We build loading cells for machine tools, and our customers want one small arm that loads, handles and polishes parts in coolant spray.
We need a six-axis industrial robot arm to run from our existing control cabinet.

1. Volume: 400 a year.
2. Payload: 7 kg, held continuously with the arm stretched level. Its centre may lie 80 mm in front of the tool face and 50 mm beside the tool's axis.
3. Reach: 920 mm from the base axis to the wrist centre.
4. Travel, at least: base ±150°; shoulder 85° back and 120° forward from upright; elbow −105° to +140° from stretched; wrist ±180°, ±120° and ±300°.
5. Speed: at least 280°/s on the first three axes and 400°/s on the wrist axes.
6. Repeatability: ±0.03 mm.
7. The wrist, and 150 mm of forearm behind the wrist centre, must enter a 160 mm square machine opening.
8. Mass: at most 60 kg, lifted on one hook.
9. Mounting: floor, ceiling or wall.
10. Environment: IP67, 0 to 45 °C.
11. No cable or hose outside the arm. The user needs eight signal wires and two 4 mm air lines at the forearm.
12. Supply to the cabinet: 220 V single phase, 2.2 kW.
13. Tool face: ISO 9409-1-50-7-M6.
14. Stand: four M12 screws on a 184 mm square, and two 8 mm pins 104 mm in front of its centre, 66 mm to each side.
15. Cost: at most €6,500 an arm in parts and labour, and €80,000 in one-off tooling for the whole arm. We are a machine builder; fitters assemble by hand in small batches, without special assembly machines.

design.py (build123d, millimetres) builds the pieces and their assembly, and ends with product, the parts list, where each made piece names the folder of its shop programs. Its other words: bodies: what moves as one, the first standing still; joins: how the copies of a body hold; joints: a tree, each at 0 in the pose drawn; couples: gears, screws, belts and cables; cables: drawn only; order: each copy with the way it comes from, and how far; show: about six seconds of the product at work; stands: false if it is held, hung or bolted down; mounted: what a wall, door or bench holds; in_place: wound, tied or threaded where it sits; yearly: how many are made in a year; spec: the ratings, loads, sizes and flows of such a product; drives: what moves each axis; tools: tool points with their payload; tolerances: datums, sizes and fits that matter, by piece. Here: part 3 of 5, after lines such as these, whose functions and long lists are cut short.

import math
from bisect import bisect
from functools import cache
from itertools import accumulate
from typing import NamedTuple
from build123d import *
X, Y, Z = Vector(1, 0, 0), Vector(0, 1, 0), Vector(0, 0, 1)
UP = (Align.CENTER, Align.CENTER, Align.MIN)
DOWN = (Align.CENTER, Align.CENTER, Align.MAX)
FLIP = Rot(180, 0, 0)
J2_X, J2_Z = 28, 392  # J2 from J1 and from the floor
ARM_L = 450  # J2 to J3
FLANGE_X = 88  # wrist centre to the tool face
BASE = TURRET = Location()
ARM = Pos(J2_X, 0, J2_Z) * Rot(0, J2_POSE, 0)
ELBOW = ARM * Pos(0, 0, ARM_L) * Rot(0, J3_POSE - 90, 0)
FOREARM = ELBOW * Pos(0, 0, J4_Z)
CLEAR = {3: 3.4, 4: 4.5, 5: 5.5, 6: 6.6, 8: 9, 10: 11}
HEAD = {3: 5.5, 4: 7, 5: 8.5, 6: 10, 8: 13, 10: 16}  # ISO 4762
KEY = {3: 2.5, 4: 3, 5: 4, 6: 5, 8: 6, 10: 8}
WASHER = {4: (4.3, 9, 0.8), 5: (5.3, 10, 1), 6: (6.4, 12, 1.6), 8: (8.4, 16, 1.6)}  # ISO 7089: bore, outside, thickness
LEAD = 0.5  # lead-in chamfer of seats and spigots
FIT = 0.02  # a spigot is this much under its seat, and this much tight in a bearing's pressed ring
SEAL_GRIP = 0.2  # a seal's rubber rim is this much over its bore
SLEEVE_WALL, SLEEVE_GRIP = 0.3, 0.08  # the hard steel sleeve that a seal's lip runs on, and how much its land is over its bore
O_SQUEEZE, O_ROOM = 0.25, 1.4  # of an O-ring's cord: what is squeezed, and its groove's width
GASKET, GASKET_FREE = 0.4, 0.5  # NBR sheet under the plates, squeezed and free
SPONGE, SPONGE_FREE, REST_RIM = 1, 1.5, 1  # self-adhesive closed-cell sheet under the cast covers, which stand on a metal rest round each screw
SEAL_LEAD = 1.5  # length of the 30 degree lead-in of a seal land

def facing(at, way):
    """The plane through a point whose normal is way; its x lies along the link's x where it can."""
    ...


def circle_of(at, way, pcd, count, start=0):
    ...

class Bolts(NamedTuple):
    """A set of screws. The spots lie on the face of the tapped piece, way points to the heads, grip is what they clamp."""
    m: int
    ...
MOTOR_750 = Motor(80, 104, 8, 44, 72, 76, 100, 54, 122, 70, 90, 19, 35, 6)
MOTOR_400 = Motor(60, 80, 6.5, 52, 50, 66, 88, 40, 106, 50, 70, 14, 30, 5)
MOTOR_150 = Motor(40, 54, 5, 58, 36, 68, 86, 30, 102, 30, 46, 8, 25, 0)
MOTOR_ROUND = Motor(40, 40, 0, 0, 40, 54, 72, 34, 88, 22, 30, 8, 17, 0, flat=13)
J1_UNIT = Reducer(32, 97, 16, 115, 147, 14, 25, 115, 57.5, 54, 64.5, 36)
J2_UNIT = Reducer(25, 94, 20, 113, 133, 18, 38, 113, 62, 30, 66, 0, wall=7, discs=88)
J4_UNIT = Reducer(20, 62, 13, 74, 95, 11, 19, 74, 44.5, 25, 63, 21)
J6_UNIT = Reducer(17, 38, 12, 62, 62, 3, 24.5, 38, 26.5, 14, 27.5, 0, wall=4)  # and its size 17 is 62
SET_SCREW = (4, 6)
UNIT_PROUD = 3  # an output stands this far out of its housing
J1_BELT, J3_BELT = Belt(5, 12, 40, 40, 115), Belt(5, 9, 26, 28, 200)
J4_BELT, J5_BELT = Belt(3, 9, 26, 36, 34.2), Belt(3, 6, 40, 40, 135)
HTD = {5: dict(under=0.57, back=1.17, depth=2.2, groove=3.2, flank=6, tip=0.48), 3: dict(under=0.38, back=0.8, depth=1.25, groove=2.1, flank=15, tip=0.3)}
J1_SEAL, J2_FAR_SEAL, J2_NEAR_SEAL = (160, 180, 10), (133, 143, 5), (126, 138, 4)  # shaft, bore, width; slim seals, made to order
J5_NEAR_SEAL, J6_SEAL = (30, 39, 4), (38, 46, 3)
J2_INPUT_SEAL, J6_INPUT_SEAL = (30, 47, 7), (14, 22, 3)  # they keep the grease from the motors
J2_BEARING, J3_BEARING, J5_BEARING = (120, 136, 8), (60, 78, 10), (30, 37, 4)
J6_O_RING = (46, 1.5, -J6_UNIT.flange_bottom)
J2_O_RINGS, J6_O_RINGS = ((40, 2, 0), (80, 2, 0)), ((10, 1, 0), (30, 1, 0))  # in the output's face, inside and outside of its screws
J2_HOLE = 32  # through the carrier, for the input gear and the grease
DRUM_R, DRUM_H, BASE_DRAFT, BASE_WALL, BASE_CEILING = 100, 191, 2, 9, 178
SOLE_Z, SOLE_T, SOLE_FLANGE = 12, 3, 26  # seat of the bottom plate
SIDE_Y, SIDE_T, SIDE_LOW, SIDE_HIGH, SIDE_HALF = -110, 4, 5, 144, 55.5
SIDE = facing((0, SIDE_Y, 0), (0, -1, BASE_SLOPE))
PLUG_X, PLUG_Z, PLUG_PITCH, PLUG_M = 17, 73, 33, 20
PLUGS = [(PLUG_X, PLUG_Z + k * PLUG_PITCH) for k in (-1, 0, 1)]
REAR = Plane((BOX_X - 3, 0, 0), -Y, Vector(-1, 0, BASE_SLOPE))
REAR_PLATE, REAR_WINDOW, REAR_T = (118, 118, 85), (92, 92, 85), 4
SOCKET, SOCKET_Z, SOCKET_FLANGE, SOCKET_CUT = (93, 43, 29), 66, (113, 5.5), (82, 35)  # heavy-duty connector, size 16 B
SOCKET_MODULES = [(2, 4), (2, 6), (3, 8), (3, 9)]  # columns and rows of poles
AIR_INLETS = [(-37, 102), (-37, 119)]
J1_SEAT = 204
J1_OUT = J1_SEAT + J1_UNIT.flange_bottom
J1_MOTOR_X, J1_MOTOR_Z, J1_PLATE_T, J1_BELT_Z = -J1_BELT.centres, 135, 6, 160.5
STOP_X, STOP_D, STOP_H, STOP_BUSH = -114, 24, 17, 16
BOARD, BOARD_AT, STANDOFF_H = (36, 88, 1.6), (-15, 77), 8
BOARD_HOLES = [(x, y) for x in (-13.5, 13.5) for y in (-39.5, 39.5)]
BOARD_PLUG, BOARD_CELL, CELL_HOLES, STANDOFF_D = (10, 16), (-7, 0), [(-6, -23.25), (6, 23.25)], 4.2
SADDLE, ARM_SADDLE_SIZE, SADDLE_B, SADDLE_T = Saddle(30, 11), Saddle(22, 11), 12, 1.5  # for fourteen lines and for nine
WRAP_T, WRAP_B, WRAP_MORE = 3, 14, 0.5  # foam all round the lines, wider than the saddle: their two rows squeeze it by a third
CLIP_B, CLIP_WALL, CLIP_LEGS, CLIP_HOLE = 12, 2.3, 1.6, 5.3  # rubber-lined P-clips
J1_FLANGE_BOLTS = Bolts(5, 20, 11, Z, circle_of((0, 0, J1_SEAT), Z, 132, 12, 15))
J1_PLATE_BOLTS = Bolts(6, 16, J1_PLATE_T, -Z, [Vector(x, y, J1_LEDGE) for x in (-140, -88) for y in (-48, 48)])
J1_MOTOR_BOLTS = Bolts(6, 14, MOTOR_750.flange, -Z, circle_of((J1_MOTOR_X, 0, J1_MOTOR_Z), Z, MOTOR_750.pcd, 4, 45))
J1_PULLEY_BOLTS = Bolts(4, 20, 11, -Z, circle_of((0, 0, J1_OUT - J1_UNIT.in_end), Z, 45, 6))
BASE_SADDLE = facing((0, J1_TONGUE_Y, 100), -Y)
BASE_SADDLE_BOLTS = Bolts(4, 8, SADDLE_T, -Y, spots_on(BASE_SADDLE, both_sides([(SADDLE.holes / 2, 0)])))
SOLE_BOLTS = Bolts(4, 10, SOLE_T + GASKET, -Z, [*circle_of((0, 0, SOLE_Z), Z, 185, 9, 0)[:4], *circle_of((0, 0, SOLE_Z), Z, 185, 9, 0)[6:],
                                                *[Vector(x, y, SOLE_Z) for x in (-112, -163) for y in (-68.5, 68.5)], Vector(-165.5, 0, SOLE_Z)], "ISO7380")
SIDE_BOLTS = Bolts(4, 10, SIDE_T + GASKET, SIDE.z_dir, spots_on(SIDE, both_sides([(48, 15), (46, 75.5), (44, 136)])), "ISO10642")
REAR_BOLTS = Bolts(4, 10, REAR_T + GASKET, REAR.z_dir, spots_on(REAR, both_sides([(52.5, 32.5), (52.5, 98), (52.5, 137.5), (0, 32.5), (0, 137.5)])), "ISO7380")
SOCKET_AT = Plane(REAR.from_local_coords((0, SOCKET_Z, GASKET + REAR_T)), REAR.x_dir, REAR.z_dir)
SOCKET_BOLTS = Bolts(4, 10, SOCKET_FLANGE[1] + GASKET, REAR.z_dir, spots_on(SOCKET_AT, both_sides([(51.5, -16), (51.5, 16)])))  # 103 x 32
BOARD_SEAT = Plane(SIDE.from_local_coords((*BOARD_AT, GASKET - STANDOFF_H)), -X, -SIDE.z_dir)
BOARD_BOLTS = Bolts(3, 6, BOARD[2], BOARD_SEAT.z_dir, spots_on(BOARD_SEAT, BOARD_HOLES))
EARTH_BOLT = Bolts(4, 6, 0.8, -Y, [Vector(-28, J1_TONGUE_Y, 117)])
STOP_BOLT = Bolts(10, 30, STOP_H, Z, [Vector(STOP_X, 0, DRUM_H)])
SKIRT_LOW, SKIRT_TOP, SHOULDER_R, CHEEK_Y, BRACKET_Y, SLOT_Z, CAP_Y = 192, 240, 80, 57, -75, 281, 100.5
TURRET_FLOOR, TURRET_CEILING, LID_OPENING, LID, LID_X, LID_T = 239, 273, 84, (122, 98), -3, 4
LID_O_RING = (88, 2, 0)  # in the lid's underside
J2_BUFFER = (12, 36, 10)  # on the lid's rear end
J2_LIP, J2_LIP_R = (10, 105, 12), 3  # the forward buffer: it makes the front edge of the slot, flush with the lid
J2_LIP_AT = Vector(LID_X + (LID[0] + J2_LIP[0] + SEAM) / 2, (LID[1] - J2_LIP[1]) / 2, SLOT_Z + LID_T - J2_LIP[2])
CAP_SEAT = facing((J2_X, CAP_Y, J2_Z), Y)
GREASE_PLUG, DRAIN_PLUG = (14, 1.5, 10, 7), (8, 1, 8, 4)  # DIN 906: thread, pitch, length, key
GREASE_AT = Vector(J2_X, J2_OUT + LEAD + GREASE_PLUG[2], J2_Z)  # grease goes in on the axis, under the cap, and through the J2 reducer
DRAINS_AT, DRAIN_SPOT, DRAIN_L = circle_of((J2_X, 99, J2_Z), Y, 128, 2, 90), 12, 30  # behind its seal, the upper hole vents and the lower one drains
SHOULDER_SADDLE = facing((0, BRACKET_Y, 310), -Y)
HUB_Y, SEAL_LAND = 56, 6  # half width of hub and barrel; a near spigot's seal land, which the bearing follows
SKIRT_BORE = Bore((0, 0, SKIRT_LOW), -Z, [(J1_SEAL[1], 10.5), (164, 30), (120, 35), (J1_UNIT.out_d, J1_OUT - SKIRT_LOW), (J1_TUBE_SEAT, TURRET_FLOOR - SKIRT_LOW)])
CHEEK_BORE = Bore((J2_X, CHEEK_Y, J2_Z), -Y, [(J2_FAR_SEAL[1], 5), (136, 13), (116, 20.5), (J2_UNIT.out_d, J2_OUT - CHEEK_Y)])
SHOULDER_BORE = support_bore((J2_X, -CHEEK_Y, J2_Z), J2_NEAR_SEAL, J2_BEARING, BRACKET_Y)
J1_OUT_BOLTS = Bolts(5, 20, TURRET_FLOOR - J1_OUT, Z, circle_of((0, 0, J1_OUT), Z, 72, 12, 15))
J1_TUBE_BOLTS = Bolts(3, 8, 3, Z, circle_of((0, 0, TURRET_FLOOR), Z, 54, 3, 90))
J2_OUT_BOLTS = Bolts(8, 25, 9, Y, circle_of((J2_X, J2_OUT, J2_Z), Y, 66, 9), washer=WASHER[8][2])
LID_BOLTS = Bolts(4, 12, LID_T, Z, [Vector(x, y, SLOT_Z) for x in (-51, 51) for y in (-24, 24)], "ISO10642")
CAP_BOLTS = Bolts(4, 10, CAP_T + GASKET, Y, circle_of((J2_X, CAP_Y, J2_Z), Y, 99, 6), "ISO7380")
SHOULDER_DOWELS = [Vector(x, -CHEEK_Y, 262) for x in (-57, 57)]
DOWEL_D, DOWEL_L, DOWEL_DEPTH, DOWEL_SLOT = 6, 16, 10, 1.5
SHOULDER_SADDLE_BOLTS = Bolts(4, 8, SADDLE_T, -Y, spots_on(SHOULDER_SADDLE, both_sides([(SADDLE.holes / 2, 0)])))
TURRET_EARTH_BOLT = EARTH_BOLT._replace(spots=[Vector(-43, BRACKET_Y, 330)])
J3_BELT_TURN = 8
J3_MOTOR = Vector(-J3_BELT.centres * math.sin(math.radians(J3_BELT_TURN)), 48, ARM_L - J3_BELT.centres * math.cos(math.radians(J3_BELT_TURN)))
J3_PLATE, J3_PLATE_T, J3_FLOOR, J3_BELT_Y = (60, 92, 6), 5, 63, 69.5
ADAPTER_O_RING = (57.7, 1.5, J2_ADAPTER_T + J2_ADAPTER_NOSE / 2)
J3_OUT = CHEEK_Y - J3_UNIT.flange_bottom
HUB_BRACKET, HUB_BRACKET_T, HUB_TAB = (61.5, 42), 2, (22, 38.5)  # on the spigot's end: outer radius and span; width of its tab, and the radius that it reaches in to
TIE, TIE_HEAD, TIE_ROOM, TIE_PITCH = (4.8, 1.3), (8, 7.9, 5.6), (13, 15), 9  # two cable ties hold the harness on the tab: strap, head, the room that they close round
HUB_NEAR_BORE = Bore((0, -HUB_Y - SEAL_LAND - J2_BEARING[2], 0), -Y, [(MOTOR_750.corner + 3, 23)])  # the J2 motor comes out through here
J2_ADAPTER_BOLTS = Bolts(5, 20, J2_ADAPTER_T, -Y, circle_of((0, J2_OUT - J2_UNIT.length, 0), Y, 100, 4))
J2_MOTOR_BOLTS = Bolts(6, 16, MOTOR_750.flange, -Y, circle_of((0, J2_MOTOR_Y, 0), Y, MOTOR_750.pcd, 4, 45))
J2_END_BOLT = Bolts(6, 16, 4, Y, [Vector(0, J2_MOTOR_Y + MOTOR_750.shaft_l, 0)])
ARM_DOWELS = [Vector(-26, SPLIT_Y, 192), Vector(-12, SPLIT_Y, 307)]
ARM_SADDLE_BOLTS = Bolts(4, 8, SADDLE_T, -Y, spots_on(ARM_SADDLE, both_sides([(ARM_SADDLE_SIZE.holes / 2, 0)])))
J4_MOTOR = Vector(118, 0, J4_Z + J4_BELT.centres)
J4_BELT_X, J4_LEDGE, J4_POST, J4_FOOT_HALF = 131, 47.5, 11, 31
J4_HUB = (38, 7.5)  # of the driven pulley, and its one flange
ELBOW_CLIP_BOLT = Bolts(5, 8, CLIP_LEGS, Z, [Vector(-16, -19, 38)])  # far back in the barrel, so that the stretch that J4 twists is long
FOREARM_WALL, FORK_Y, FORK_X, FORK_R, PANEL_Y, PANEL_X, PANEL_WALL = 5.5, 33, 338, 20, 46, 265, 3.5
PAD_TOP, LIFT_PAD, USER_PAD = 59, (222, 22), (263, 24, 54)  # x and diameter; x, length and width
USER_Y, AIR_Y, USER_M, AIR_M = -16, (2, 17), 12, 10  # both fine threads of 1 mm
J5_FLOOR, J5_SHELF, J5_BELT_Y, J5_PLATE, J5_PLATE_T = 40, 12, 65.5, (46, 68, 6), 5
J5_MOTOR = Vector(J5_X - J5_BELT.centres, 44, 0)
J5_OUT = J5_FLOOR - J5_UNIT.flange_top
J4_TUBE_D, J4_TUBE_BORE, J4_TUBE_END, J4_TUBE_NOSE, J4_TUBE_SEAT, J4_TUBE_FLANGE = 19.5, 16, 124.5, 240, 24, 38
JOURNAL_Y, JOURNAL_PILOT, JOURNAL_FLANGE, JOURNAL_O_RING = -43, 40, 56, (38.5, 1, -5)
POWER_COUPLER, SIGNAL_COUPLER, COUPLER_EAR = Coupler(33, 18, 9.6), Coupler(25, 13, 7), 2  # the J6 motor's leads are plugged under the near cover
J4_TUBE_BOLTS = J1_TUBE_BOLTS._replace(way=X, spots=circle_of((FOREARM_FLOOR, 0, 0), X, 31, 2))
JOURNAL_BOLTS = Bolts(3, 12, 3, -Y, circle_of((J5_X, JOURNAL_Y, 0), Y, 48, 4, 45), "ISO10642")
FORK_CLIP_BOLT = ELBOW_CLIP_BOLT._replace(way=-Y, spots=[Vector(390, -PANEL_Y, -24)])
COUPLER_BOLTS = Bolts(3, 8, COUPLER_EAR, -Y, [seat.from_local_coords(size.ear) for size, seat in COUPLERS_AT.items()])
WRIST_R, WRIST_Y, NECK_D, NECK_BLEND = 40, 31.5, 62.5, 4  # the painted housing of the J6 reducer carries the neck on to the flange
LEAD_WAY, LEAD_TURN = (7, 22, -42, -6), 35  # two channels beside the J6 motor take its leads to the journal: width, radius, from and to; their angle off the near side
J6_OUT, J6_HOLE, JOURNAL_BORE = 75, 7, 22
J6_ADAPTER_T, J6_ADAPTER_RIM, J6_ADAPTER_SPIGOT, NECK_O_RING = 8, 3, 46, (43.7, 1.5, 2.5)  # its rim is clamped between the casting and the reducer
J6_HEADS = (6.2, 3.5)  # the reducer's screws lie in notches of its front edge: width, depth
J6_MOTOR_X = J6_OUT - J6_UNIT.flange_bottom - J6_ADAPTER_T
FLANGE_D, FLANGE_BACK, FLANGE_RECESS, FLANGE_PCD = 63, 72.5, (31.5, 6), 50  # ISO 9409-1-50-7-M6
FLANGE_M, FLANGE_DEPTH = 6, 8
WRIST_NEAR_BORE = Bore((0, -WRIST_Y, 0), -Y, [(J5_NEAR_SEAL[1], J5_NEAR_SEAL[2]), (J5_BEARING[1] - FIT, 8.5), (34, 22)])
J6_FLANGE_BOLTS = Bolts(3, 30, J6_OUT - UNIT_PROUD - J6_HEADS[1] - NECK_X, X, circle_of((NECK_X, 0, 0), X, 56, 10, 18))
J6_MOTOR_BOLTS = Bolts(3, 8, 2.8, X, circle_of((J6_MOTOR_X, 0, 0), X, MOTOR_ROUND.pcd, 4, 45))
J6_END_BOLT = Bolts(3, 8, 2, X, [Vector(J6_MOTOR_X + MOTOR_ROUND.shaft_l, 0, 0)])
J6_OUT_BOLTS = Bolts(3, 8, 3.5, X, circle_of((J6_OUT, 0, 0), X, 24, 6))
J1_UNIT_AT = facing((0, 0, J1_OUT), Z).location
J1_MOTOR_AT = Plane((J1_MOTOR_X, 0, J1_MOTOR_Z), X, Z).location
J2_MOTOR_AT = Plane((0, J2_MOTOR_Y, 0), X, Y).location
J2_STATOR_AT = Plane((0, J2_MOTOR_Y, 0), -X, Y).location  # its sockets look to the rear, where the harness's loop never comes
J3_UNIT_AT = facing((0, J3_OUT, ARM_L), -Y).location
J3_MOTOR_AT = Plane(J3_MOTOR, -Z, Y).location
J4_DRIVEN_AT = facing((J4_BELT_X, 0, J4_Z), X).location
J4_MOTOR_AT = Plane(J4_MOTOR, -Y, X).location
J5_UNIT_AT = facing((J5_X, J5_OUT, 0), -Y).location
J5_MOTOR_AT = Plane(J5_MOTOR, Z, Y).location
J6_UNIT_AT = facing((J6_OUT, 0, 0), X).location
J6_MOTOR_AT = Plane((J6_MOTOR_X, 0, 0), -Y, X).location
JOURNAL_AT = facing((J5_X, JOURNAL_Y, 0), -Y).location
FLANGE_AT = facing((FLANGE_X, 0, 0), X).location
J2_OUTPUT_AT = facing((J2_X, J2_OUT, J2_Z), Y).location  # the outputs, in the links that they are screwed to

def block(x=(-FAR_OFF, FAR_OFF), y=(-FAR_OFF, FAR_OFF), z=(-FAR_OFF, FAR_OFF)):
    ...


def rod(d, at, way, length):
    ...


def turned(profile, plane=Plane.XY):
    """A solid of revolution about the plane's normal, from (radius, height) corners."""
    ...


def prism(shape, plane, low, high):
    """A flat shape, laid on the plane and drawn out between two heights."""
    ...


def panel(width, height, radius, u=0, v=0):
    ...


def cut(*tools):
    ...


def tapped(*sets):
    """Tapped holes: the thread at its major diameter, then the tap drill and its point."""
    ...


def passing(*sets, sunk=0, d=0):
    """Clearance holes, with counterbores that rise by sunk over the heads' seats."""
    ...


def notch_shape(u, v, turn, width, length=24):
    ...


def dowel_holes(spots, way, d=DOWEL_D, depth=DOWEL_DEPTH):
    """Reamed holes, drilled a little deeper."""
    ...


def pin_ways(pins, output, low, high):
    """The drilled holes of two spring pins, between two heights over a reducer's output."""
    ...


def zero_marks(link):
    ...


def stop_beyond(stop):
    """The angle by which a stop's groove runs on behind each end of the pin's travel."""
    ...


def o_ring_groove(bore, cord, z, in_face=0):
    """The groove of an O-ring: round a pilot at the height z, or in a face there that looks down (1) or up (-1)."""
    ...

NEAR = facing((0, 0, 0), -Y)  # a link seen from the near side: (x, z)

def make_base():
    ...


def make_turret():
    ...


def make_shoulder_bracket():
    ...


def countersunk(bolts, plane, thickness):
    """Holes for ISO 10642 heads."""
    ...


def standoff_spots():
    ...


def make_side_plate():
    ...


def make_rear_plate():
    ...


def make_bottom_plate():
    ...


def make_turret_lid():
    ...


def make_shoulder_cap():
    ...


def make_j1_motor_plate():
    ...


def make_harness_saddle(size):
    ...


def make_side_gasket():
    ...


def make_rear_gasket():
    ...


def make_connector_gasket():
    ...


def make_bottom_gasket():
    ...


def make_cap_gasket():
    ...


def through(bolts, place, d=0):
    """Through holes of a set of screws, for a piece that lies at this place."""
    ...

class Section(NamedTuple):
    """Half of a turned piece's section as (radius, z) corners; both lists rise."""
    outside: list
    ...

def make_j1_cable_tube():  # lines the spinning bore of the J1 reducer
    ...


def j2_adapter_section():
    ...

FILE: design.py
def make_j2_motor_adapter():  # z = 0 is the motor's face
    with BuildPart() as adapter:
        add(j2_adapter_section().solid())
        cut(o_ring_groove(*ADAPTER_O_RING), *through(J2_ADAPTER_BOLTS, J2_MOTOR_AT), *through(J2_MOTOR_BOLTS, J2_MOTOR_AT, J2_MOTOR_BOLTS.m))
    return adapter.part


def j6_adapter_section():
    r, t, pilot, nose, recess = J6_UNIT.flange_d / 2, J6_ADAPTER_T, MOTOR_ROUND.pilot / 2, (J6_ADAPTER_SPIGOT - FIT) / 2, J6_UNIT.rear_d / 2
    rim, floor = t - J6_ADAPTER_RIM, t - J6_UNIT.length + J6_UNIT.flange_bottom
    return Section([(nose - LEAD, 0), (nose, LEAD), (nose, rim), (r, rim), (r, t)], [(pilot + LEAD, 0), (pilot, LEAD), (pilot, floor), (recess, floor), (recess, t - LEAD), (recess + LEAD, t)])


def make_j6_motor_adapter():  # z = 0 is the motor's face
    with BuildPart() as adapter:
        add(j6_adapter_section().solid())
        cut(o_ring_groove(*NECK_O_RING), *through(J6_FLANGE_BOLTS, J6_MOTOR_AT), *passing(J6_MOTOR_BOLTS.seen_from(J6_MOTOR_AT), sunk=J6_ADAPTER_T))
    return adapter.part


def journal_section():
    bore, seat, pilot, flange = JOURNAL_BORE / 2, (J5_BEARING[0] - FIT) / 2, (JOURNAL_PILOT - FIT) / 2, JOURNAL_FLANGE / 2
    wall, end, top = FORK_Y + JOURNAL_Y, WRIST_Y - WRIST_NEAR_BORE.steps[1][1] + JOURNAL_Y, JOURNAL_BOLTS.grip
    return Section([(seat - LEAD, end), (seat, end + 2 * LEAD), (seat, wall), (pilot - LEAD, wall), (pilot, wall + LEAD), (pilot, 0), (flange, 0), (flange, top)],
                   [(bore + 1, end), (bore, end + 1), (bore, top - 3), (bore + 3, top)])


def make_j5_journal():  # z = 0 is its seat in the fork
    with BuildPart() as journal:
        add(journal_section().solid())
        cut(o_ring_groove(*JOURNAL_O_RING), *countersunk(JOURNAL_BOLTS, Plane(JOURNAL_AT), JOURNAL_BOLTS.grip))
    return journal.part


FLANGE_BOLTS = Bolts(FLANGE_M, FLANGE_DEPTH, 0, Z, circle_of((0, 0, 0), Z, FLANGE_PCD, 8, 90)[1:])  # the tool's screws; the pin takes the eighth place
FLANGE_DOWEL = Vector(0, FLANGE_PCD / 2, 0)


def flange_section():
    r, back, seat, (recess, deep), pilot = FLANGE_D / 2, FLANGE_BACK - FLANGE_X, J6_OUT - FLANGE_X, FLANGE_RECESS, J6_UNIT.out_d / 2
    return Section([(r - LEAD, back), (r, back + LEAD), (r, -1), (r - 1, 0)],
                   [(pilot + LEAD, back), (pilot, back + LEAD), (pilot, seat), (0, seat), (0, -deep), (recess / 2, -deep), (recess / 2, -LEAD), (recess / 2 + LEAD, 0)])


def make_tool_flange():  # z = 0 is the tool face, ISO 9409-1-50
    with BuildPart() as flange:
        add(flange_section().solid())
        cut(*tapped(FLANGE_BOLTS), *dowel_holes([FLANGE_DOWEL], Z), *passing(J6_OUT_BOLTS.seen_from(FLANGE_AT), sunk=5))
        cut(*zero_marks("flange"))
    return flange.part


# ================================================================ pulleys and belts, centred on z = 0
def pitch_radius(belt, teeth):
    return teeth * belt.pitch / math.tau


def tip_radius(belt, teeth):
    return pitch_radius(belt, teeth) - HTD[belt.pitch]["under"]


@cache
def toothed(belt, teeth):
    """A pulley's outline in the HTD form: each groove has a round floor and flared flanks, and runs into the rim on a radius."""
    form, rim = HTD[belt.pitch], tip_radius(belt, teeth)
    along, out = X.rotate(Axis.Z, form["flank"]), Y.rotate(Axis.Z, form["flank"])
    floor = X * (rim - form["depth"])
    foot = floor + (X + out) * form["groove"] / 2
    start = foot + out * form["tip"]
    hub = start + along * (math.sqrt(start.dot(along) ** 2 - start.length ** 2 + (rim - form["tip"]) ** 2) - start.dot(along))  # of the tip's radius
    flank = [foot, hub - out * form["tip"], hub + (hub.normalized() - out).normalized() * form["tip"], hub.normalized() * rim]
    edges = []
    for k in range(teeth):
        at = lambda p, side=1, more=0: Vector(p.X, side * p.Y).rotate(Axis.Z, 360 * (k + 0.5 + more) / teeth)
        edges += [Edge.make_three_point_arc(at(foot, -1), at(floor), at(foot)), Edge.make_three_point_arc(at(flank[3]), at(X * rim, more=0.5), at(flank[3], -1, 1))]
        for side in (1, -1):
            edges += [Edge.make_line(at(flank[0], side), at(flank[1], side)), Edge.make_three_point_arc(*[at(p, side) for p in flank[1:]])]
    return Face(Wire(edges))


def toothed_blank(section, belt, half):
    """A driven pulley: the teeth between -half and half, and what is turned above them."""
    with BuildPart() as pulley:
        extrude(toothed(belt, belt.driven), half, both=True)
        add(turned([(0, half), *section.outside[2:], (0, section.outside[-1][1])]))
        cut(turned([(0, -half), *section.inside, (0, section.inside[-1][1])]))
    return pulley.part


def flange_radius(belt, teeth):
    return round(2 * pitch_radius(belt, teeth) + belt.pitch) / 2


def key_top(shaft, key):
    """How far a shaft's key or flat lies from its axis."""
    return shaft / 2 + (0.4 * key if key else -0.5)


def shaft_hole(shaft, key, low, high):
    hole = rod(shaft, (0, 0, low), Z, high - low)
    return hole + block((0, key_top(shaft, key)), (-key / 2, key / 2), (low, high)) if key else hole


@cache
def make_pulley(belt, teeth, motor, flanges=()):
    """A bought pulley, bored for a motor's shaft, with flanges on the sides 1 and -1. A pair has two between them, so that the belt slides on."""
    half = belt.width / 2 + (0.5 if len(flanges) == 2 else 1)
    with BuildPart() as pulley:
        extrude(toothed(belt, teeth), half, both=True)
        for side in flanges:
            add(rod(2 * flange_radius(belt, teeth), (0, 0, side * half), Z * side, 1))
        cut(shaft_hole(motor.shaft, motor.key, -20, 20), rod(SET_SCREW[0], (0, 0, 0), X, 50))
    return pulley.part


def j1_pulley_section():
    """The blank: a flange above the teeth, and a recess for the reducer's input."""
    half, seat = J1_BELT.width / 2 + 1, J1_OUT - J1_UNIT.in_end - J1_BELT_Z
    top, r, bore, tip, flange = half + 2.5, J1_UNIT.in_d / 2, J1_UNIT.bore / 2, tip_radius(J1_BELT, J1_BELT.driven), flange_radius(J1_BELT, J1_BELT.driven)
    return Section([(tip, -half), (tip, half), (flange, half), (flange, top)], [(bore, -half), (bore, seat), (r, seat), (r, top - LEAD), (r + LEAD, top)])


def make_j1_driven_pulley():
    half = J1_BELT.width / 2 + 1
    with BuildPart() as pulley:
        add(toothed_blank(j1_pulley_section(), J1_BELT, half))
        cut(*through(J1_PULLEY_BOLTS, Location()))
    return pulley.part


def j4_pulley_section():
    """The blank: the teeth, and a hub whose set screw bears on a flat of the reducer's input."""
    half, r, tip = J4_BELT.width / 2 + 0.5, (J4_UNIT.in_d + FIT) / 2, tip_radius(J4_BELT, J4_BELT.driven)
    hub, end = J4_HUB[0] / 2, half + J4_HUB[1]
    return Section([(tip, -half), (tip, half), (hub, half), (hub, end)], [(r, -half), (r, end - LEAD), (r + LEAD, end)])


J4_SET_SCREW_Z = J4_BELT.width / 2 + 0.5 + J4_HUB[1] / 2


def make_j4_driven_pulley():
    half = J4_BELT.width / 2 + 0.5
    with BuildPart() as pulley:
        add(toothed_blank(j4_pulley_section(), J4_BELT, half))
        cut(rod(SET_SCREW[0], (0, 0, J4_SET_SCREW_Z), X, J4_HUB[0]))
    return pulley.part


def belt_length(belt):
    a, b = pitch_radius(belt, belt.driven), pitch_radius(belt, belt.driver)
    return round((2 * belt.centres + math.pi * (a + b) + (a - b) ** 2 / belt.centres) / belt.pitch) * belt.pitch


def make_belt(belt):
    """The driven pulley is at the origin, the motor's on +x. The teeth that lie in the pulleys' grooves are left out"""
    form, a, b, c = HTD[belt.pitch], pitch_radius(belt, belt.driven), pitch_radius(belt, belt.driver), belt.centres
    t = math.acos((a - b) / c)

    def loop(more):
        p, q = ((x + (r + more) * math.cos(t), (r + more) * math.sin(t)) for x, r in ((0, a), (c, b)))
        flip = lambda v: (v[0], -v[1])
        return Face(Wire([Edge.make_three_point_arc(p, (-a - more, 0), flip(p)), Edge.make_line(flip(p), flip(q)), Edge.make_three_point_arc(flip(q), (c + b + more, 0), q), Edge.make_line(q, p)]))

    free = c * math.sin(t) - 2 * (math.sqrt(2 * a * form["depth"]) + belt.pitch / 2)
    steps = [c * math.sin(t) / 2 + (k - int(free / belt.pitch) / 2) * belt.pitch for k in range(int(free / belt.pitch) + 1)]
    land = a - form["under"] - form["depth"] + form["groove"] / 2 + 0.3
    with BuildPart() as band:
        with BuildSketch():
            with Locations(*[(land * math.cos(t) + s * math.sin(t), side * (land * math.sin(t) - s * math.cos(t))) for s in steps for side in (1, -1)]):
                Circle(form["groove"] / 2 - 0.1)
            add(loop(form["back"]) - loop(-form["under"]))
        extrude(amount=belt.width / 2, both=True)
    return band.part


# ================================================================ bought units
def rotor_room(m, play):
    """The rotor and its shaft inside the motor."""
    shaft, drum = m.shaft / 2 + play / 10, m.frame / 4 + play
    return [(0, 4), (shaft, 4), (shaft, play - 12), (drum, play - 12), (drum, 6 - m.stator - play), (shaft, 6 - m.stator - play), (shaft, -m.brake - 4 - play), (0, -m.brake - 4 - play)]


def socket_at(m, part):
    """Where the power (0) or the encoder (1) cable plugs into a motor; the smallest have both on the encoder's cap."""
    middle = (-m.brake - m.length) / 2
    return Vector(m.frame / 2 + 2, 0, (7 - m.brake, middle)[part]) if m.frame > 40 else Vector(m.frame / 2 + 2, (-6.5, 6.5)[part], middle)


def lead_socket(m, part):
    """A keyed socket on a motor's side."""
    x, y, z = socket_at(m, part)
    return block((m.shaft / 2 + 1, x), (y - 6, y + 6), (z - 5, z + 5)).cut(block((x - 2, x), (y - 4.5, y + 4.5), (z - 3, z + 3)) - block(y=(y + 3, y + 6), z=(z + 1.5, z + 5)))


def lead_exit(side):
    """Where a flying lead leaves the J6 motor's cap, in the wrist: power below (-1), encoder above (1). Its z is the way out."""
    way = Vector(0, -1, 0).rotate(Axis.X, -side * LEAD_TURN)
    return facing(X * (J6_MOTOR_X - (MOTOR_ROUND.brake + MOTOR_ROUND.length) / 2) + way * (MOTOR_ROUND.frame / 2 - LEAD), way)


def make_coupler(size):
    """Socket and plug, latched, are one piece, and the contacts are left out"""
    length, width, height = size
    with BuildPart() as coupler:
        add(block((-length / 2, length / 6), (-width / 2, width / 2), (0, height)))
        add(block((length / 6, length / 2), (0.6 - width / 2, width / 2 - 0.6), (0, height - 0.6)))
        add(block((0, length / 3), (-2, 2), (height - 1, height + 1.5)))  # latch
        add(prism(notch_shape(0, size.ear.Y, 270, 7, 4), Plane.XY, 0, COUPLER_EAR))
        cut(rod(CLEAR[COUPLER_BOLTS.m], size.ear, Z, COUPLER_EAR))
    return coupler.part


@cache
def make_stator(m):
    with BuildPart() as case:
        Cylinder(m.round_d / 2, m.stator, align=DOWN)
        if m.square:
            with BuildSketch():
                Rectangle(m.frame, m.frame)
                Circle(m.corner / 2, mode=Mode.INTERSECT)
            extrude(amount=-m.square)
            screw = {80: 6, 60: 5, 40: 3}[m.frame]
            for turn, p in zip(range(45, 360, 90), circle_of((0, 0, 0), Z, m.pcd, 4, 45)):
                cut(rod(CLEAR[screw], p, -Z, m.flange), prism(notch_shape(p.X, p.Y, turn, HEAD[screw] + 1), Plane.XY, -m.stator, -m.flange))
        else:
            cut(*tapped(J6_MOTOR_BOLTS.seen_from(J6_MOTOR_AT)))
        Cylinder(m.pilot / 2, 2.5, align=UP)
        cut(turned(rotor_room(m, 0.4)))
    return case.part


@cache
def make_brake(m):
    with BuildPart() as brake:
        add(rod(m.round_d, (0, 0, -m.stator), -Z, m.brake - m.stator))
        if m.frame > 40:
            add(lead_socket(m, 0))
        cut(turned(rotor_room(m, 0.4)))
    return brake.part


@cache
def make_encoder(m):
    with BuildPart() as encoder:
        add(rod(m.cap_d, (0, 0, -m.brake), -Z, m.length - m.brake))
        chamfer(encoder.edges().sort_by(Axis.Z)[0], 2)
        if m.square:
            add([lead_socket(m, part) for part in ((1,) if m.frame > 40 else (0, 1))])
        else:  # grommets of its two leads
            add([J6_MOTOR_AT.inverse() * lead_exit(side).location * rod(5, (0, 0, 0), -Z, 4) for side in (1, -1)])
        cut(turned(rotor_room(m, 0.4)))
    return encoder.part


def keyed_end(shaft, key, end, way, length):
    """Gives the shaft that is being built its key or its flat."""
    if key:
        add(block((0, key_top(shaft, key)), (-key / 2, key / 2), (end - way, end - way * length)))
    else:
        cut(block((key_top(shaft, key), shaft), (-shaft, shaft), (end, end - way * length)))


END_BOLTS = {MOTOR_750: J2_END_BOLT.seen_from(J2_MOTOR_AT), MOTOR_ROUND: J6_END_BOLT.seen_from(J6_MOTOR_AT)}


@cache
def make_rotor(m):
    with BuildPart() as rotor:
        add(turned([(0, m.shaft_l), (m.shaft / 2 - LEAD, m.shaft_l), (m.shaft / 2, m.shaft_l - LEAD), *rotor_room(m, 0)[2:]]))
        keyed_end(m.shaft, m.key, m.shaft_l, 1, m.flat or 0.62 * m.shaft_l)
        if m in END_BOLTS:
            cut(*tapped(END_BOLTS[m]))
    return rotor.part


def cup_radius(u):
    return u.discs / 2 or 1.27 * u.size


def raceway(u, play):
    """The outer face of the output, with the ridge of its crossed roller bearing."""
    r, middle = u.out_d / 2 + play, -(UNIT_PROUD + u.out_t) / 2
    return [(r, middle + 1.2), (r + 1.2, middle), (r, middle - 1.2), (r, -u.out_t - play)]


def make_reducer_housing(u, passes, takes=None, mouth=0, groove=None):
    """passes, takes: the screws that go through it and into it; mouth: the bore at the input; groove: for the O-ring of its seat."""
    body, flange, rear, cup, mouth = u.body_d / 2, u.flange_d / 2, u.rear_d / 2, cup_radius(u) + 0.2, (mouth or u.in_d + 0.08) / 2
    back = [(rear, -u.flange_bottom), (rear, LEAD - u.length), (rear - LEAD, -u.length)] if u.length > u.flange_bottom else []
    front = [(body, -u.flange_top), (body, -UNIT_PROUD - LEAD), (body - LEAD, -UNIT_PROUD)] if body < flange else []
    race, floor = raceway(u, 0.04), u.wall - u.length
    step = 0.5 - u.out_t if cup > race[-1][0] else race[-1][1]  # a cup may be wider than its output
    with BuildPart() as housing:
        add(turned([(race[0][0], -UNIT_PROUD), *race[:-1], (race[-1][0], step), (cup, step), (cup, floor), (mouth, floor), (mouth, -u.length), *back[::-1],
                    (flange - LEAD, -u.flange_bottom), (flange, LEAD - u.flange_bottom), (flange, -u.flange_top - LEAD), (flange - LEAD, -u.flange_top), *front]))
        cut(*(passing(passes) if passes else []), *(tapped(takes) if takes else []), *([groove] if groove else []))
    return housing.part


def make_j6_housing():
    """It is the front of the neck, and holds the seal of its output."""
    bolts, (width, depth) = J6_FLANGE_BOLTS.seen_from(J6_UNIT_AT), J6_HEADS
    with BuildPart() as housing:
        add(make_reducer_housing(J6_UNIT, bolts, mouth=J6_INPUT_SEAL[1], groove=o_ring_groove(*J6_O_RING, in_face=1)))
        cut(rod(J6_SEAL[1], (0, 0, -UNIT_PROUD), -Z, J6_SEAL[2]), *zero_marks("neck"))
        cut(*[prism(notch_shape(p.X, p.Y, math.degrees(math.atan2(p.Y, p.X)), width), Plane.XY, -UNIT_PROUD - depth, 0) for p in bolts.spots])
    return housing.part


def make_reducer_output(u, takes, hole=0, grooves=(), pins=None):
    """The output ring with its flexspline cup. hole: for the screw in a motor's shaft."""
    r, cup, hole, rim = u.out_d / 2, cup_radius(u), (hole or u.bore) / 2, u.wall + 0.5 - u.length
    with BuildPart() as output:
        add(turned([(hole, 0), (r - LEAD, 0), (r, -LEAD), *raceway(u, 0), (cup, -u.out_t), (cup, rim), (cup - 0.7, rim), (cup - 0.7, -u.out_t - 0.7), (hole, -u.out_t - 0.7)]))
        cut(*tapped(takes), *[o_ring_groove(*size, in_face=-1) for size in grooves], *(pin_ways(pins, Location(), -pins.length / 2, 0) if pins else []))
    return output.part

def make_cycloid_carrier(u, takes, grooves):
    """The output with its crankshafts and discs, as one piece"""
    r, discs, hole, end = u.out_d / 2, cup_radius(u), J2_HOLE / 2, u.wall + 0.5 - u.length
    with BuildPart() as carrier:
        add(turned([(hole + LEAD, 0), (r - LEAD, 0), (r, -LEAD), *raceway(u, 0), (discs, -u.out_t), (discs, end), (hole, end), (hole, -LEAD)]))
        cut(*tapped(takes), *[o_ring_groove(*size, in_face=-1) for size in grooves])
    return carrier.part


def make_input_gear(u, motor, end):
    """Keyed and screwed onto the motor's shaft; the input seal runs on its hub. Its teeth are left out"""
    hub, tip, top = u.in_d / 2, J2_HOLE / 2 - 0.1, end.spots[0].Z + end.grip
    with BuildPart() as gear:
        add(turned([(0, -u.in_end), (hub - 1, -u.in_end), (hub, 1.5 - u.in_end), (hub, top - 10), (tip, top - 10), (tip, top), (0, top)]))
        cut(shaft_hole(motor.shaft, motor.key, -u.in_end, end.spots[0].Z), *passing(end))
    return gear.part


def make_wave_generator(u, motor=None, end=None, takes=None):
    """The input. With end, the motor's shaft is keyed and screwed into it; with a motor alone, it has a stub like that motor's; a hollow one has threads or a flat."""
    hub, cam, bore, low = u.in_d / 2, cup_radius(u) - 0.75, u.bore / 2, u.wall + 1 - u.length
    top = end.spots[0].Z + end.grip if end else -u.out_t - 1
    high = min(low + 0.4 * u.size, -u.out_t - 2)
    with BuildPart() as generator:
        add(turned([(bore, -u.in_end), (hub - LEAD, -u.in_end), (hub, LEAD - u.in_end), (hub, low), (cam, low), (cam, high), (hub, high), (hub, top), (bore, top)]))
        if end:
            hole = shaft_hole(motor.shaft, motor.key, -u.in_end, end.spots[0].Z)
            cut(hole if motor.key else hole - block((key_top(motor.shaft, 0), 20)), *passing(end))
        elif takes:
            cut(*tapped(takes))
        else:
            keyed_end(u.in_d, motor.key if motor else 0, -u.in_end, -1, u.in_end - u.length - 1)
    return generator.part


def make_outer_ring(size):
    """With its balls and their cage as one ring"""
    bore, out, width = size[0] / 2, size[1] / 2, size[2]
    middle, ball = (bore + out) / 2, (out - bore) * 0.27
    with BuildPart() as ring:
        add(turned([(middle + ball * 0.6, 0), (out - 0.3, 0), (out, 0.3), (out, width - 0.3), (out - 0.3, width), (middle + ball * 0.6, width)]))
        with Locations((0, 0, width / 2)):
            Torus(middle, ball)
    return ring.part


def make_inner_ring(size):
    bore, out, width = size[0] / 2, size[1] / 2, size[2]
    middle, ball = (bore + out) / 2, (out - bore) * 0.27
    with BuildPart() as ring:
        add(turned([(middle - ball * 0.6, 0), (bore + 0.3, 0), (bore, 0.3), (bore, width - 0.3), (bore + 0.3, width), (middle - ball * 0.6, width)]))
        with Locations((0, 0, width / 2)):
            Torus(middle, ball + 0.02, mode=Mode.SUBTRACT)
    return ring.part


def make_lip_seal(size, dust_lip=False):
    """Its back lies on z = 0; the lip touches the shaft near the other face, on the side of what it holds back. Steel case, spring and rubber are one piece"""
    r, h, w = size[0] / 2, (size[1] + SEAL_GRIP - size[0]) / 2, size[2]
    section = [(0.93, 0), (1, 0.1), (1, 1), (0.74, 1), (0.74, 0.3), (0.36, 0.3), (0.4, 0.95), (0.22, 0.95), (0, 0.72), (0.2, 0.28), *[(0, 0.04)] * dust_lip, (0.22, 0)]
    with BuildPart() as seal:
        add(turned([(r + a * h, b * w) for a, b in section]))
    return seal.part


def make_wear_sleeve(seal, length):
    """z = 0 lies on the shoulder of its land."""
    r = seal[0] / 2
    with BuildPart() as sleeve:
        add(turned([(r - SLEEVE_WALL, 0), (r, 0), (r, length - SEAL_LEAD - 0.3), (r - 0.2, length - SEAL_LEAD), (r - SLEEVE_WALL, length - SEAL_LEAD)]))
    return sleeve.part


def make_end_cap(size):
    """Its closed face lies on z = 0. The steel cup and its rubber skin, which takes all the squeeze, are one piece"""
    r, deep = (size[0] + SEAL_GRIP) / 2, size[1]
    with BuildPart() as cap:
        add(turned([(0, 0), (r, 0), (r, 1 - deep), (r - LEAD, -deep), (r - 2, -deep), (r - 2, -2), (0, -2)]))
    return cap.part


def make_o_ring(size):
    with BuildPart() as ring:
        Torus((size[0] + size[1]) / 2, size[1] / 2)
    return ring.part


def make_sleeve(bore, out, length):
    with BuildPart() as sleeve:
        Cylinder(out / 2, length, align=UP)
        Hole(bore / 2)
    return sleeve.part


def hexagon(across, top, depth):
    return prism(Face(Wire.make_polygon(circle_of((0, 0, 0), Z, across / math.cos(math.pi / 6), 6))), Plane.XY, top - depth, top)


@cache
def make_screw(kind, m, length):
    """The origin is the middle of the face that bears on the work; a countersunk or set screw's is the middle of its top."""
    r, tip = m / 2, 0.1 * m
    shank = [(0, -length), (r - tip, -length), (r, tip - length)]
    head, key, deep = {"ISO4762": ([(r, 0), (HEAD[m] / 2, 0), (HEAD[m] / 2, m - tip), (HEAD[m] / 2 - tip, m), (0, m)], KEY[m], 0.55 * m),
                       "ISO7380": ([(r, 0), (0.95 * m, 0), (0.95 * m, 0.08 * m), (0.75 * m, 0.36 * m), (0.42 * m, 0.55 * m), (0, 0.55 * m)], 0.625 * m, 0.33 * m),
                       "ISO10642": ([(r, -0.62 * m), (1.12 * m, 0), (0, 0)], 0.625 * m, 0.44 * m),
                       "ISO4026": ([(r, 0), (0, 0)], 0.5 * m, 0.6 * m)}[kind]
    with BuildPart() as screw:
        add(turned(shank + head))
        cut(hexagon(key, head[-1][1], deep))
    return screw.part


def make_dowel(d=DOWEL_D, length=DOWEL_L):
    with BuildPart() as pin:
        Cylinder(d / 2, length, align=UP)
        chamfer(pin.edges().filter_by(GeomType.CIRCLE), d / 10)
    return pin.part


def make_spring_pin(pins):
    """ISO 8752, as it sits in its hole; its middle is the origin."""
    wall = pins.d / 5
    with BuildPart() as pin:
        Cylinder(pins.d / 2, pins.length)
        chamfer(pin.edges().filter_by(GeomType.CIRCLE), wall / 2)
        Cylinder(pins.d / 2 - wall, pins.length, mode=Mode.SUBTRACT)
        cut(block((0, pins.d), (-0.3 * wall, 0.3 * wall)))
    return pin.part


def make_stop_buffer(stop):
    """A length of strip that is bent and pressed into the end of the groove; the pin meets it at the angle 0."""
    with BuildPart() as buffer:
        with BuildSketch():
            SlotArc(Edge.make_circle(stop.radius, start_angle=0, end_angle=stop_beyond(stop)), stop.pin + 1)
            Rectangle(4 * stop.radius, stop.radius, math.degrees(math.asin(stop.pin / 2 / stop.radius)), align=(Align.CENTER, Align.MAX), mode=Mode.SUBTRACT)
        extrude(amount=stop.depth / 2, both=True)
    return buffer.part


def make_j2_buffer(size, corner):
    with BuildPart() as buffer:
        Box(*size, align=UP)
        fillet(buffer.edges().filter_by(Axis.Y).group_by(Axis.Z)[-1], corner)
    return buffer.part


def make_taper_plug(size):
    """The origin is the middle of its top. The taper of its thread is left out"""
    d, pitch, length, key = size
    with BuildPart() as plug:
        Cylinder(d / 2, length, align=DOWN)
        chamfer(plug.edges().filter_by(GeomType.CIRCLE), 0.6 * pitch)
        cut(hexagon(key, 0, length / 2))
    return plug.part


def make_hub_tie():
    """Drawn round the harness and the bracket's tab, whose outer face is z = 0; the lines run along x."""
    (width, strap), (across, deep) = TIE, TIE_ROOM
    with BuildPart() as tie:
        with BuildSketch(Plane.YZ):
            for more, mode in ((strap, Mode.ADD), (0, Mode.SUBTRACT)):
                with Locations((0, more)):
                    Rectangle(across + 2 * more, HUB_BRACKET_T + deep - across / 2 + more, align=(Align.CENTER, Align.MAX), mode=mode)
                with Locations((0, across / 2 - deep - HUB_BRACKET_T)):
                    Circle(across / 2 + more, mode=mode)
        extrude(amount=width / 2, both=True)
        Box(TIE_HEAD[1], TIE_HEAD[0], TIE_HEAD[2], align=UP)
    return tie.part


def make_harness_wrap(size):
    """A strip that is wound round the lines, where its saddle squeezes it."""
    with BuildPart() as wrap:
        with BuildSketch(Plane.XZ):
            with Locations((0, size.height / 2)):
                RectangleRounded(size.width, size.height + WRAP_MORE, SADDLE_T + 0.5)
                RectangleRounded(size.width - 2 * WRAP_T, size.height - 2 * WRAP_T, 1, mode=Mode.SUBTRACT)
        extrude(amount=WRAP_B / 2, both=True)
    return wrap.part


def make_p_clip(size):
    """The screw stands at the origin, the lines run along y. Band and lining are one piece"""
    d, reach = size
    r = d / 2 + CLIP_WALL
    with BuildPart() as clip:
        with BuildSketch():
            Circle(CLIP_B / 2)
            Rectangle(reach - 1, CLIP_B, align=(Align.MIN, Align.CENTER))
            Circle(CLIP_HOLE / 2, mode=Mode.SUBTRACT)
        extrude(amount=CLIP_LEGS)
        with BuildSketch(Plane.XZ):
            with Locations((reach, r)):
                Circle(r)
                Circle(d / 2, mode=Mode.SUBTRACT)
        extrude(amount=CLIP_B / 2, both=True)
    return clip.part


def make_standoff():
    """Its hexagonal head, which is pressed flush into the plate, is left out"""
    with BuildPart() as standoff:
        Cylinder(STANDOFF_D / 2, SIDE_T + STANDOFF_H, align=UP)
        cut(rod(BOARD_BOLTS.m, (0, 0, SIDE_T + STANDOFF_H), -Z, 5))
    return standoff.part


def make_screw_plug():
    """It blanks the thread for a cable gland. The O-ring under its collar is left out"""
    with BuildPart() as plug:
        add(turned([(0, -10), (PLUG_M / 2 - 1, -10), (PLUG_M / 2, -9), (PLUG_M / 2, 0), (12.5, 0), (12.5, 5), (11.7, 5.8), (0, 5.8)]))
        cut(hexagon(8, 5.8, 7))
    return plug.part


def make_air_port():
    """A bulkhead fitting: an M5 port outside, a push-in grip for a 4 mm tube inside."""
    with BuildPart() as port:
        add(hexagon(12, 3, 3))
        add(rod(AIR_M, (0, 0, 0), -Z, 12))
        cut(rod(5, (0, 0, 3), -Z, 6), rod(3, (0, 0, 0), -Z, 12), rod(4.1, (0, 0, -12), Z, 5))
    return port.part


def make_port_nut():
    with BuildPart() as nut:
        add(hexagon(13, 3, 3))
        Hole(AIR_M / 2)
    return nut.part


def make_user_socket():
    """The O-ring under its hexagon is left out"""
    with BuildPart() as socket:
        add(hexagon(15, 3, 3))
        add(rod(USER_M, (0, 0, -12), Z, 25))
        cut(rod(10, (0, 0, 13), -Z, 8))
        with Locations((0, 0, 5)):
            with PolarLocations(2.75, 8):
                Cylinder(0.4, 6, align=UP)
    return socket.part


def make_socket_cap():
    with BuildPart() as cap:
        add(turned([(USER_M / 2, 0), (7, 0), (7, 13), (6.2, 13.8), (0, 13.8), (0, 10.6), (USER_M / 2, 10.6)]))
    return cap.part


def make_base_connector():
    """A bulkhead housing with its four modules; z = 0 lies on its gasket. Its locking levers are left out"""
    length, width, height = SOCKET
    with BuildPart() as connector:
        add(prism(panel(SOCKET_FLANGE[0], width, 5), Plane.XY, 0, SOCKET_FLANGE[1]))
        add(prism(panel(length, width, 5), Plane.XY, 0, height))
        cut(prism(panel(length - 5, width - 5, 3), Plane.XY, height - 12, height))
        add(prism(panel(SOCKET_CUT[0] - 2, SOCKET_CUT[1] - 2, 3), Plane.XY, -REAR_T - 2, height - 3))
        for side in (1, -1):  # studs for the locking levers
            add([rod(5, (u, side * (width / 2 - 1), height - 8), Y * side, 4) for u in (-22, 22)])
        for k, (columns, rows) in enumerate(SOCKET_MODULES):
            with Locations((15 * (k - 1.5), 0, height - 3)):
                with GridLocations(10 / columns, 28 / rows, columns, rows):
                    Box(1.6, 1.6, 5, align=DOWN, mode=Mode.SUBTRACT)
        cut(*through(SOCKET_BOLTS, SOCKET_AT.location))
    return connector.part


def make_earth_lug():
    with BuildPart() as lug:
        with BuildSketch():
            Circle(4)
            Rectangle(4, 9, align=(Align.CENTER, Align.MIN))
            Circle(2.15, mode=Mode.SUBTRACT)
        extrude(amount=EARTH_BOLT.grip)
        add(rod(4, (0, 7, 2.2), Y, 6))
    return lug.part


def make_battery_board():  # keeps the encoders' turn counts
    with BuildPart() as board:
        with BuildSketch():
            RectangleRounded(*BOARD[:2], 2)
            with Locations(*BOARD_HOLES):
                Circle(1.6, mode=Mode.SUBTRACT)
            with Locations(BOARD_CELL), Locations(*CELL_HOLES):
                Circle(1.3, mode=Mode.SUBTRACT)
        extrude(amount=BOARD[2])
    return board.part


# ================================================================ placing
def screw(bolts):
    return make_screw(bolts.kind, bolts.m, bolts.length)


def heads(link, bolts):
    return [link * facing(p + bolts.way * (bolts.grip + bolts.washer), bolts.way).location for p in bolts.spots]


def washers(link, bolts):
    return [p * Pos(0, 0, -bolts.washer) for p in heads(link, bolts)]


def on_seat(plane, gasket=False):
    """Where a cover plate, or the squeezed gasket under it, lies on a seat."""
    return plane.location * Pos(0, 0, (GASKET - GASKET_FREE) / 2 if gasket else GASKET)


def under_cover(plane):
    """Where the sponge lies: stuck to its cover, and pressed against the seat."""
    return plane.location * Pos(0, 0, SPONGE - SPONGE_FREE)


def in_groove(size, in_face=0):
    return Pos(0, 0, size[2] + in_face * (0.5 - O_SQUEEZE) * size[1])


def buffers_at(stop, face):
    middle = NEAR.offset(face - stop.depth / 2).location
    return middle * Rot(0, 0, stop.first) * FLIP, middle * Rot(0, 0, stop.last)


def stop_pin_at(stop, mouth):
    return facing(mouth - Y * stop.sunk, Y).location


def set_screw_at(pulley, shaft, key=0):
    return pulley * facing((key_top(shaft, key) + SET_SCREW[1], 0, 0), X).location


def belt_at(driven, driver, way):
    return Plane(driven, Vector(driver) - Vector(driven), way).location


SOLE_SEAT = Plane((0, 0, SOLE_Z), X, -Z)
LID_AT = Pos(0, 0, SLOT_Z)
J2_BUFFER_AT = LID_AT * Pos(LID_X + (J2_BUFFER[0] - LID[0]) / 2, 0, LID_T)
J1_PULLEY_AT = J1_MOTOR_AT * Pos(0, 0, J1_BELT_Z - J1_MOTOR_Z)
J3_ROTOR_AT = J3_MOTOR_AT * Rot(0, 0, 180 + J3_BELT_TURN)  # the set screw looks along the belt case
J3_PULLEYS_AT = J3_ROTOR_AT * Pos(0, 0, J3_BELT_Y - J3_MOTOR.Y), J3_UNIT_AT * Pos(0, 0, J3_OUT - J3_BELT_Y)
J4_PULLEY_AT = J4_MOTOR_AT * Pos(0, 0, J4_BELT_X - J4_MOTOR.X)
J5_PULLEYS_AT = J5_MOTOR_AT * Pos(0, 0, J5_BELT_Y - J5_MOTOR.Y), J5_UNIT_AT * Pos(0, 0, J5_OUT - J5_BELT_Y)
J2_BEARING_AT = facing((J2_X, -HUB_Y - SEAL_LAND, J2_Z), -Y).location
J3_BEARING_AT = facing((0, -HUB_Y - SEAL_LAND, ARM_L), -Y).location
J5_BEARING_AT = facing(Vector(WRIST_NEAR_BORE.at) + Y * WRIST_NEAR_BORE.steps[1][1], -Y).location
SPIGOT_AT = NEAR.offset(HUB_Y).location
HUB_BRACKET_AT = facing(HUB_NEAR_BORE.at, -Y).location
TIE_R = HUB_TAB[1] + TIE_ROOM[0] / 2  # where the harness lies in the spigot
CLIPS_AT = Plane(ELBOW_CLIP_BOLT.spots[0], Y, Z), Plane(FORK_CLIP_BOLT.spots[0], Z, -Y)  # each has its loop toward its x
SADDLES_AT = BASE * BASE_SADDLE.location, TURRET * SHOULDER_SADDLE.location
SET_SCREWS_AT = [set_screw_at(p, m.shaft, m.key) for p, m in ((BASE * J1_PULLEY_AT, MOTOR_750), *[(ARM * q, MOTOR_400) for q in J3_PULLEYS_AT], (ELBOW * J4_PULLEY_AT, MOTOR_150),
                                                             *[(FOREARM * q, MOTOR_150) for q in J5_PULLEYS_AT])] + [set_screw_at(ELBOW * J4_DRIVEN_AT * Pos(0, 0, J4_SET_SCREW_Z), J4_UNIT.in_d)]
LUGS_AT = Plane(EARTH_BOLT.spots[0], Z, -Y), Plane(TURRET_EARTH_BOLT.spots[0], -Z, -Y)  # each points along its y
PORTS_AT = [*[BASE * on_seat(REAR) * Pos(u, v, REAR_T) for u, v in AIR_INLETS], *[FOREARM * Pos(USER_PAD[0], y, PAD_TOP) for y in AIR_Y]]
PORT_RING = (AIR_M, 13.5, GASKET_FREE)  # bore, outside, thickness
HARNESS_BUSH = (11, J4_TUBE_BORE + SEAL_GRIP, 12)  # bore, outside, length


def seal_at(bore):
    """A lip seal, pressed to the floor of its bore: it faces outward, against water."""
    return facing(Vector(bore.at) - bore.way * bore.steps[0][1], bore.way).location


if __name__ == "__main__":
    assembly = Compound(children=[
        # base
        BASE * make_base(),  # Base-1
        BASE * Pos(0, 0, DRUM_H) * make_wear_sleeve(J1_SEAL, J1_SEAT - DRUM_H),  # J1 wear sleeve-1
        BASE * J1_UNIT_AT * make_reducer_housing(J1_UNIT, J1_FLANGE_BOLTS.seen_from(J1_UNIT_AT)),  # J1 reducer housing-1
        BASE * J1_UNIT_AT * make_wave_generator(J1_UNIT, takes=J1_PULLEY_BOLTS.seen_from(J1_UNIT_AT)),  # J1 wave generator-1
        TURRET * J1_UNIT_AT * make_reducer_output(J1_UNIT, J1_OUT_BOLTS.seen_from(J1_UNIT_AT)),  # J1 flexspline-1
        *[p * screw(J1_FLANGE_BOLTS) for p in heads(BASE, J1_FLANGE_BOLTS)],  # J1 reducer screw
        BASE * Pos(0, 0, J1_BELT_Z) * make_j1_driven_pulley(),  # J1 driven pulley-1
        *[p * screw(J1_PULLEY_BOLTS) for p in heads(BASE, J1_PULLEY_BOLTS)],  # J1 pulley screw, thread lock
        BASE * Pos(0, 0, J1_MOTOR_Z) * make_j1_motor_plate(),  # J1 motor plate-1
        *[p * make_stator(MOTOR_750) for p in (BASE * J1_MOTOR_AT, ARM * J2_STATOR_AT)],  # Motor 750 W stator
        *[p * make_rotor(MOTOR_750) for p in (BASE * J1_MOTOR_AT, ARM * J2_MOTOR_AT)],  # Motor 750 W rotor
        *[p * make_brake(MOTOR_750) for p in (BASE * J1_MOTOR_AT, ARM * J2_STATOR_AT)],  # Motor 750 W brake
        *[p * make_encoder(MOTOR_750) for p in (BASE * J1_MOTOR_AT, ARM * J2_STATOR_AT)],  # Motor 750 W encoder
        *[p * screw(J1_MOTOR_BOLTS) for p in heads(BASE, J1_MOTOR_BOLTS)],  # J1 motor screw
        *[p * screw(J1_PLATE_BOLTS) for p in heads(BASE, J1_PLATE_BOLTS)],  # J1 plate screw
        BASE * J1_PULLEY_AT * make_pulley(J1_BELT, J1_BELT.driver, MOTOR_750, (-1,)),  # J1 motor pulley-1
        BASE * belt_at((0, 0, J1_BELT_Z), J1_PULLEY_AT.position, Z) * make_belt(J1_BELT),  # J1 belt-1
        *[p * make_screw("ISO4026", *SET_SCREW) for p in SET_SCREWS_AT],  # Pulley set screw, thread lock
        *[p * make_harness_saddle(SADDLE) for p in SADDLES_AT],  # Harness saddle
        *[p * make_harness_wrap(SADDLE) for p in SADDLES_AT],  # Harness wrap
        *[p * screw(BASE_SADDLE_BOLTS) for p in (*heads(BASE, BASE_SADDLE_BOLTS), *heads(TURRET, SHOULDER_SADDLE_BOLTS), *heads(ARM, ARM_SADDLE_BOLTS))],  # Saddle screw
        *[p.location * make_earth_lug() for p in LUGS_AT],  # Earth lug
        *[p * screw(EARTH_BOLT) for p in (*heads(BASE, EARTH_BOLT), *heads(TURRET, TURRET_EARTH_BOLT))],  # Earth screw
        BASE * Pos(STOP_BOLT.spots[0]) * make_sleeve(STOP_BOLT.m + 0.5, STOP_BUSH, STOP_H),  # J1 stop bush-1
        BASE * Pos(STOP_BOLT.spots[0]) * make_sleeve(STOP_BUSH - 2 * SEAL_GRIP, STOP_D, STOP_H - 1),  # J1 stop buffer-1
        *[p * screw(STOP_BOLT) for p in heads(BASE, STOP_BOLT)],  # J1 stop screw, thread sealant
        BASE * on_seat(SOLE_SEAT, gasket=True) * make_bottom_gasket(),  # Bottom gasket-1
        BASE * on_seat(SOLE_SEAT) * make_bottom_plate(),  # Bottom plate-1
        *[p * screw(SOLE_BOLTS) for p in heads(BASE, SOLE_BOLTS)],  # Bottom plate screw
        BASE * on_seat(SIDE, gasket=True) * make_side_gasket(),  # Side gasket-1
        BASE * on_seat(SIDE) * make_side_plate(),  # Side plate-1
        *[p * screw(SIDE_BOLTS) for p in heads(BASE, SIDE_BOLTS)],  # Side plate screw
        *[BASE * on_seat(SIDE) * Pos(u, v, SIDE_T) * make_screw_plug() for u, v in PLUGS],  # Screw plug
        *[BASE * on_seat(SIDE) * Pos(u, v, SIDE_T) * FLIP * make_standoff() for u, v in standoff_spots()],  # Standoff
        BASE * BOARD_SEAT.location * make_battery_board(),  # Battery board-1
        *[p * screw(BOARD_BOLTS) for p in heads(BASE, BOARD_BOLTS)],  # Board screw
        BASE * on_seat(REAR, gasket=True) * make_rear_gasket(),  # Rear gasket-1
        BASE * on_seat(REAR) * make_rear_plate(),  # Rear plate-1
        *[p * screw(REAR_BOLTS) for p in heads(BASE, REAR_BOLTS)],  # Rear plate screw
        BASE * on_seat(SOCKET_AT, gasket=True) * make_connector_gasket(),  # Connector gasket-1
        BASE * on_seat(SOCKET_AT) * make_base_connector(),  # Base connector-1
        *[p * screw(SOCKET_BOLTS) for p in heads(BASE, SOCKET_BOLTS)],  # Connector screw
        *[p * on_seat(Plane.XY, gasket=True) * make_sleeve(*PORT_RING) for p in PORTS_AT],  # Port gasket
        *[p * on_seat(Plane.XY) * make_air_port() for p in PORTS_AT],  # Air port
        *[BASE * on_seat(REAR) * Pos(u, v) * FLIP * make_port_nut() for u, v in AIR_INLETS],  # Air port nut
        # turret
        TURRET * make_turret(),  # Turret-1
        TURRET * seal_at(SKIRT_BORE) * make_lip_seal(J1_SEAL),  # J1 seal-1
        *[p * screw(J1_OUT_BOLTS) for p in heads(TURRET, J1_OUT_BOLTS)],  # J1 output screw
        TURRET * Pos(0, 0, TURRET_FLOOR) * make_j1_cable_tube(),  # J1 cable tube-1
        *[p * screw(J1_TUBE_BOLTS) for p in (*heads(TURRET, J1_TUBE_BOLTS), *heads(FOREARM, J4_TUBE_BOLTS))],  # Tube screw, thread lock
        TURRET * LID_AT * in_groove(LID_O_RING, 1) * make_o_ring(LID_O_RING),  # Lid O ring-1
        TURRET * LID_AT * make_turret_lid(),  # Turret lid-1
        TURRET * J2_BUFFER_AT * make_j2_buffer(J2_BUFFER, 2),  # J2 stop buffer-1
        TURRET * Pos(J2_LIP_AT) * make_j2_buffer(J2_LIP, J2_LIP_R),  # J2 forward buffer-1
        *[p * screw(LID_BOLTS) for p in heads(TURRET, LID_BOLTS)],  # Lid screw
        TURRET * facing(CHEEK_BORE.at, Y).location * make_lip_seal(J2_FAR_SEAL, dust_lip=True),  # J2 far seal-1
        TURRET * J2_OUTPUT_AT * make_cycloid_carrier(J2_UNIT, J2_OUT_BOLTS.seen_from(J2_OUTPUT_AT), J2_O_RINGS),  # J2 carrier-1
        TURRET * J2_OUTPUT_AT * in_groove(J2_O_RINGS[0], -1) * make_o_ring(J2_O_RINGS[0]),  # J2 inner O ring-1
        TURRET * J2_OUTPUT_AT * in_groove(J2_O_RINGS[1], -1) * make_o_ring(J2_O_RINGS[1]),  # J2 outer O ring-1
        TURRET * facing(GREASE_AT, Y).location * make_taper_plug(GREASE_PLUG),  # J2 grease plug-1
        *[TURRET * facing(p, Y).location * make_taper_plug(DRAIN_PLUG) for p in DRAINS_AT],  # J2 drain plug
        *[p * make_sleeve(*WASHER[8]) for p in washers(TURRET, J2_OUT_BOLTS)],  # J2 output washer
        *[p * screw(J2_OUT_BOLTS) for p in heads(TURRET, J2_OUT_BOLTS)],  # J2 output screw
        TURRET * on_seat(CAP_SEAT, gasket=True) * make_cap_gasket(),  # Cap gasket-1
        TURRET * on_seat(CAP_SEAT) * make_shoulder_cap(),  # Shoulder cap-1
        *[p * screw(CAP_BOLTS) for p in heads(TURRET, CAP_BOLTS)],  # Shoulder cap screw
        *[link * facing(p + Y * DOWEL_L / 2, -Y).location * make_dowel() for link, spots in ((TURRET, SHOULDER_DOWELS), (ARM, ARM_DOWELS)) for p in spots],  # Dowel
        TURRET * make_shoulder_bracket(),  # Shoulder bracket-1
        TURRET * J2_BEARING_AT * make_outer_ring(J2_BEARING),  # J2 bearing outer ring-1
        TURRET * J2_BEARING_AT * make_inner_ring(J2_BEARING),  # J2 bearing inner ring-1
        TURRET * seal_at(SHOULDER_BORE) * make_lip_seal(J2_NEAR_SEAL),  # J2 near seal-1
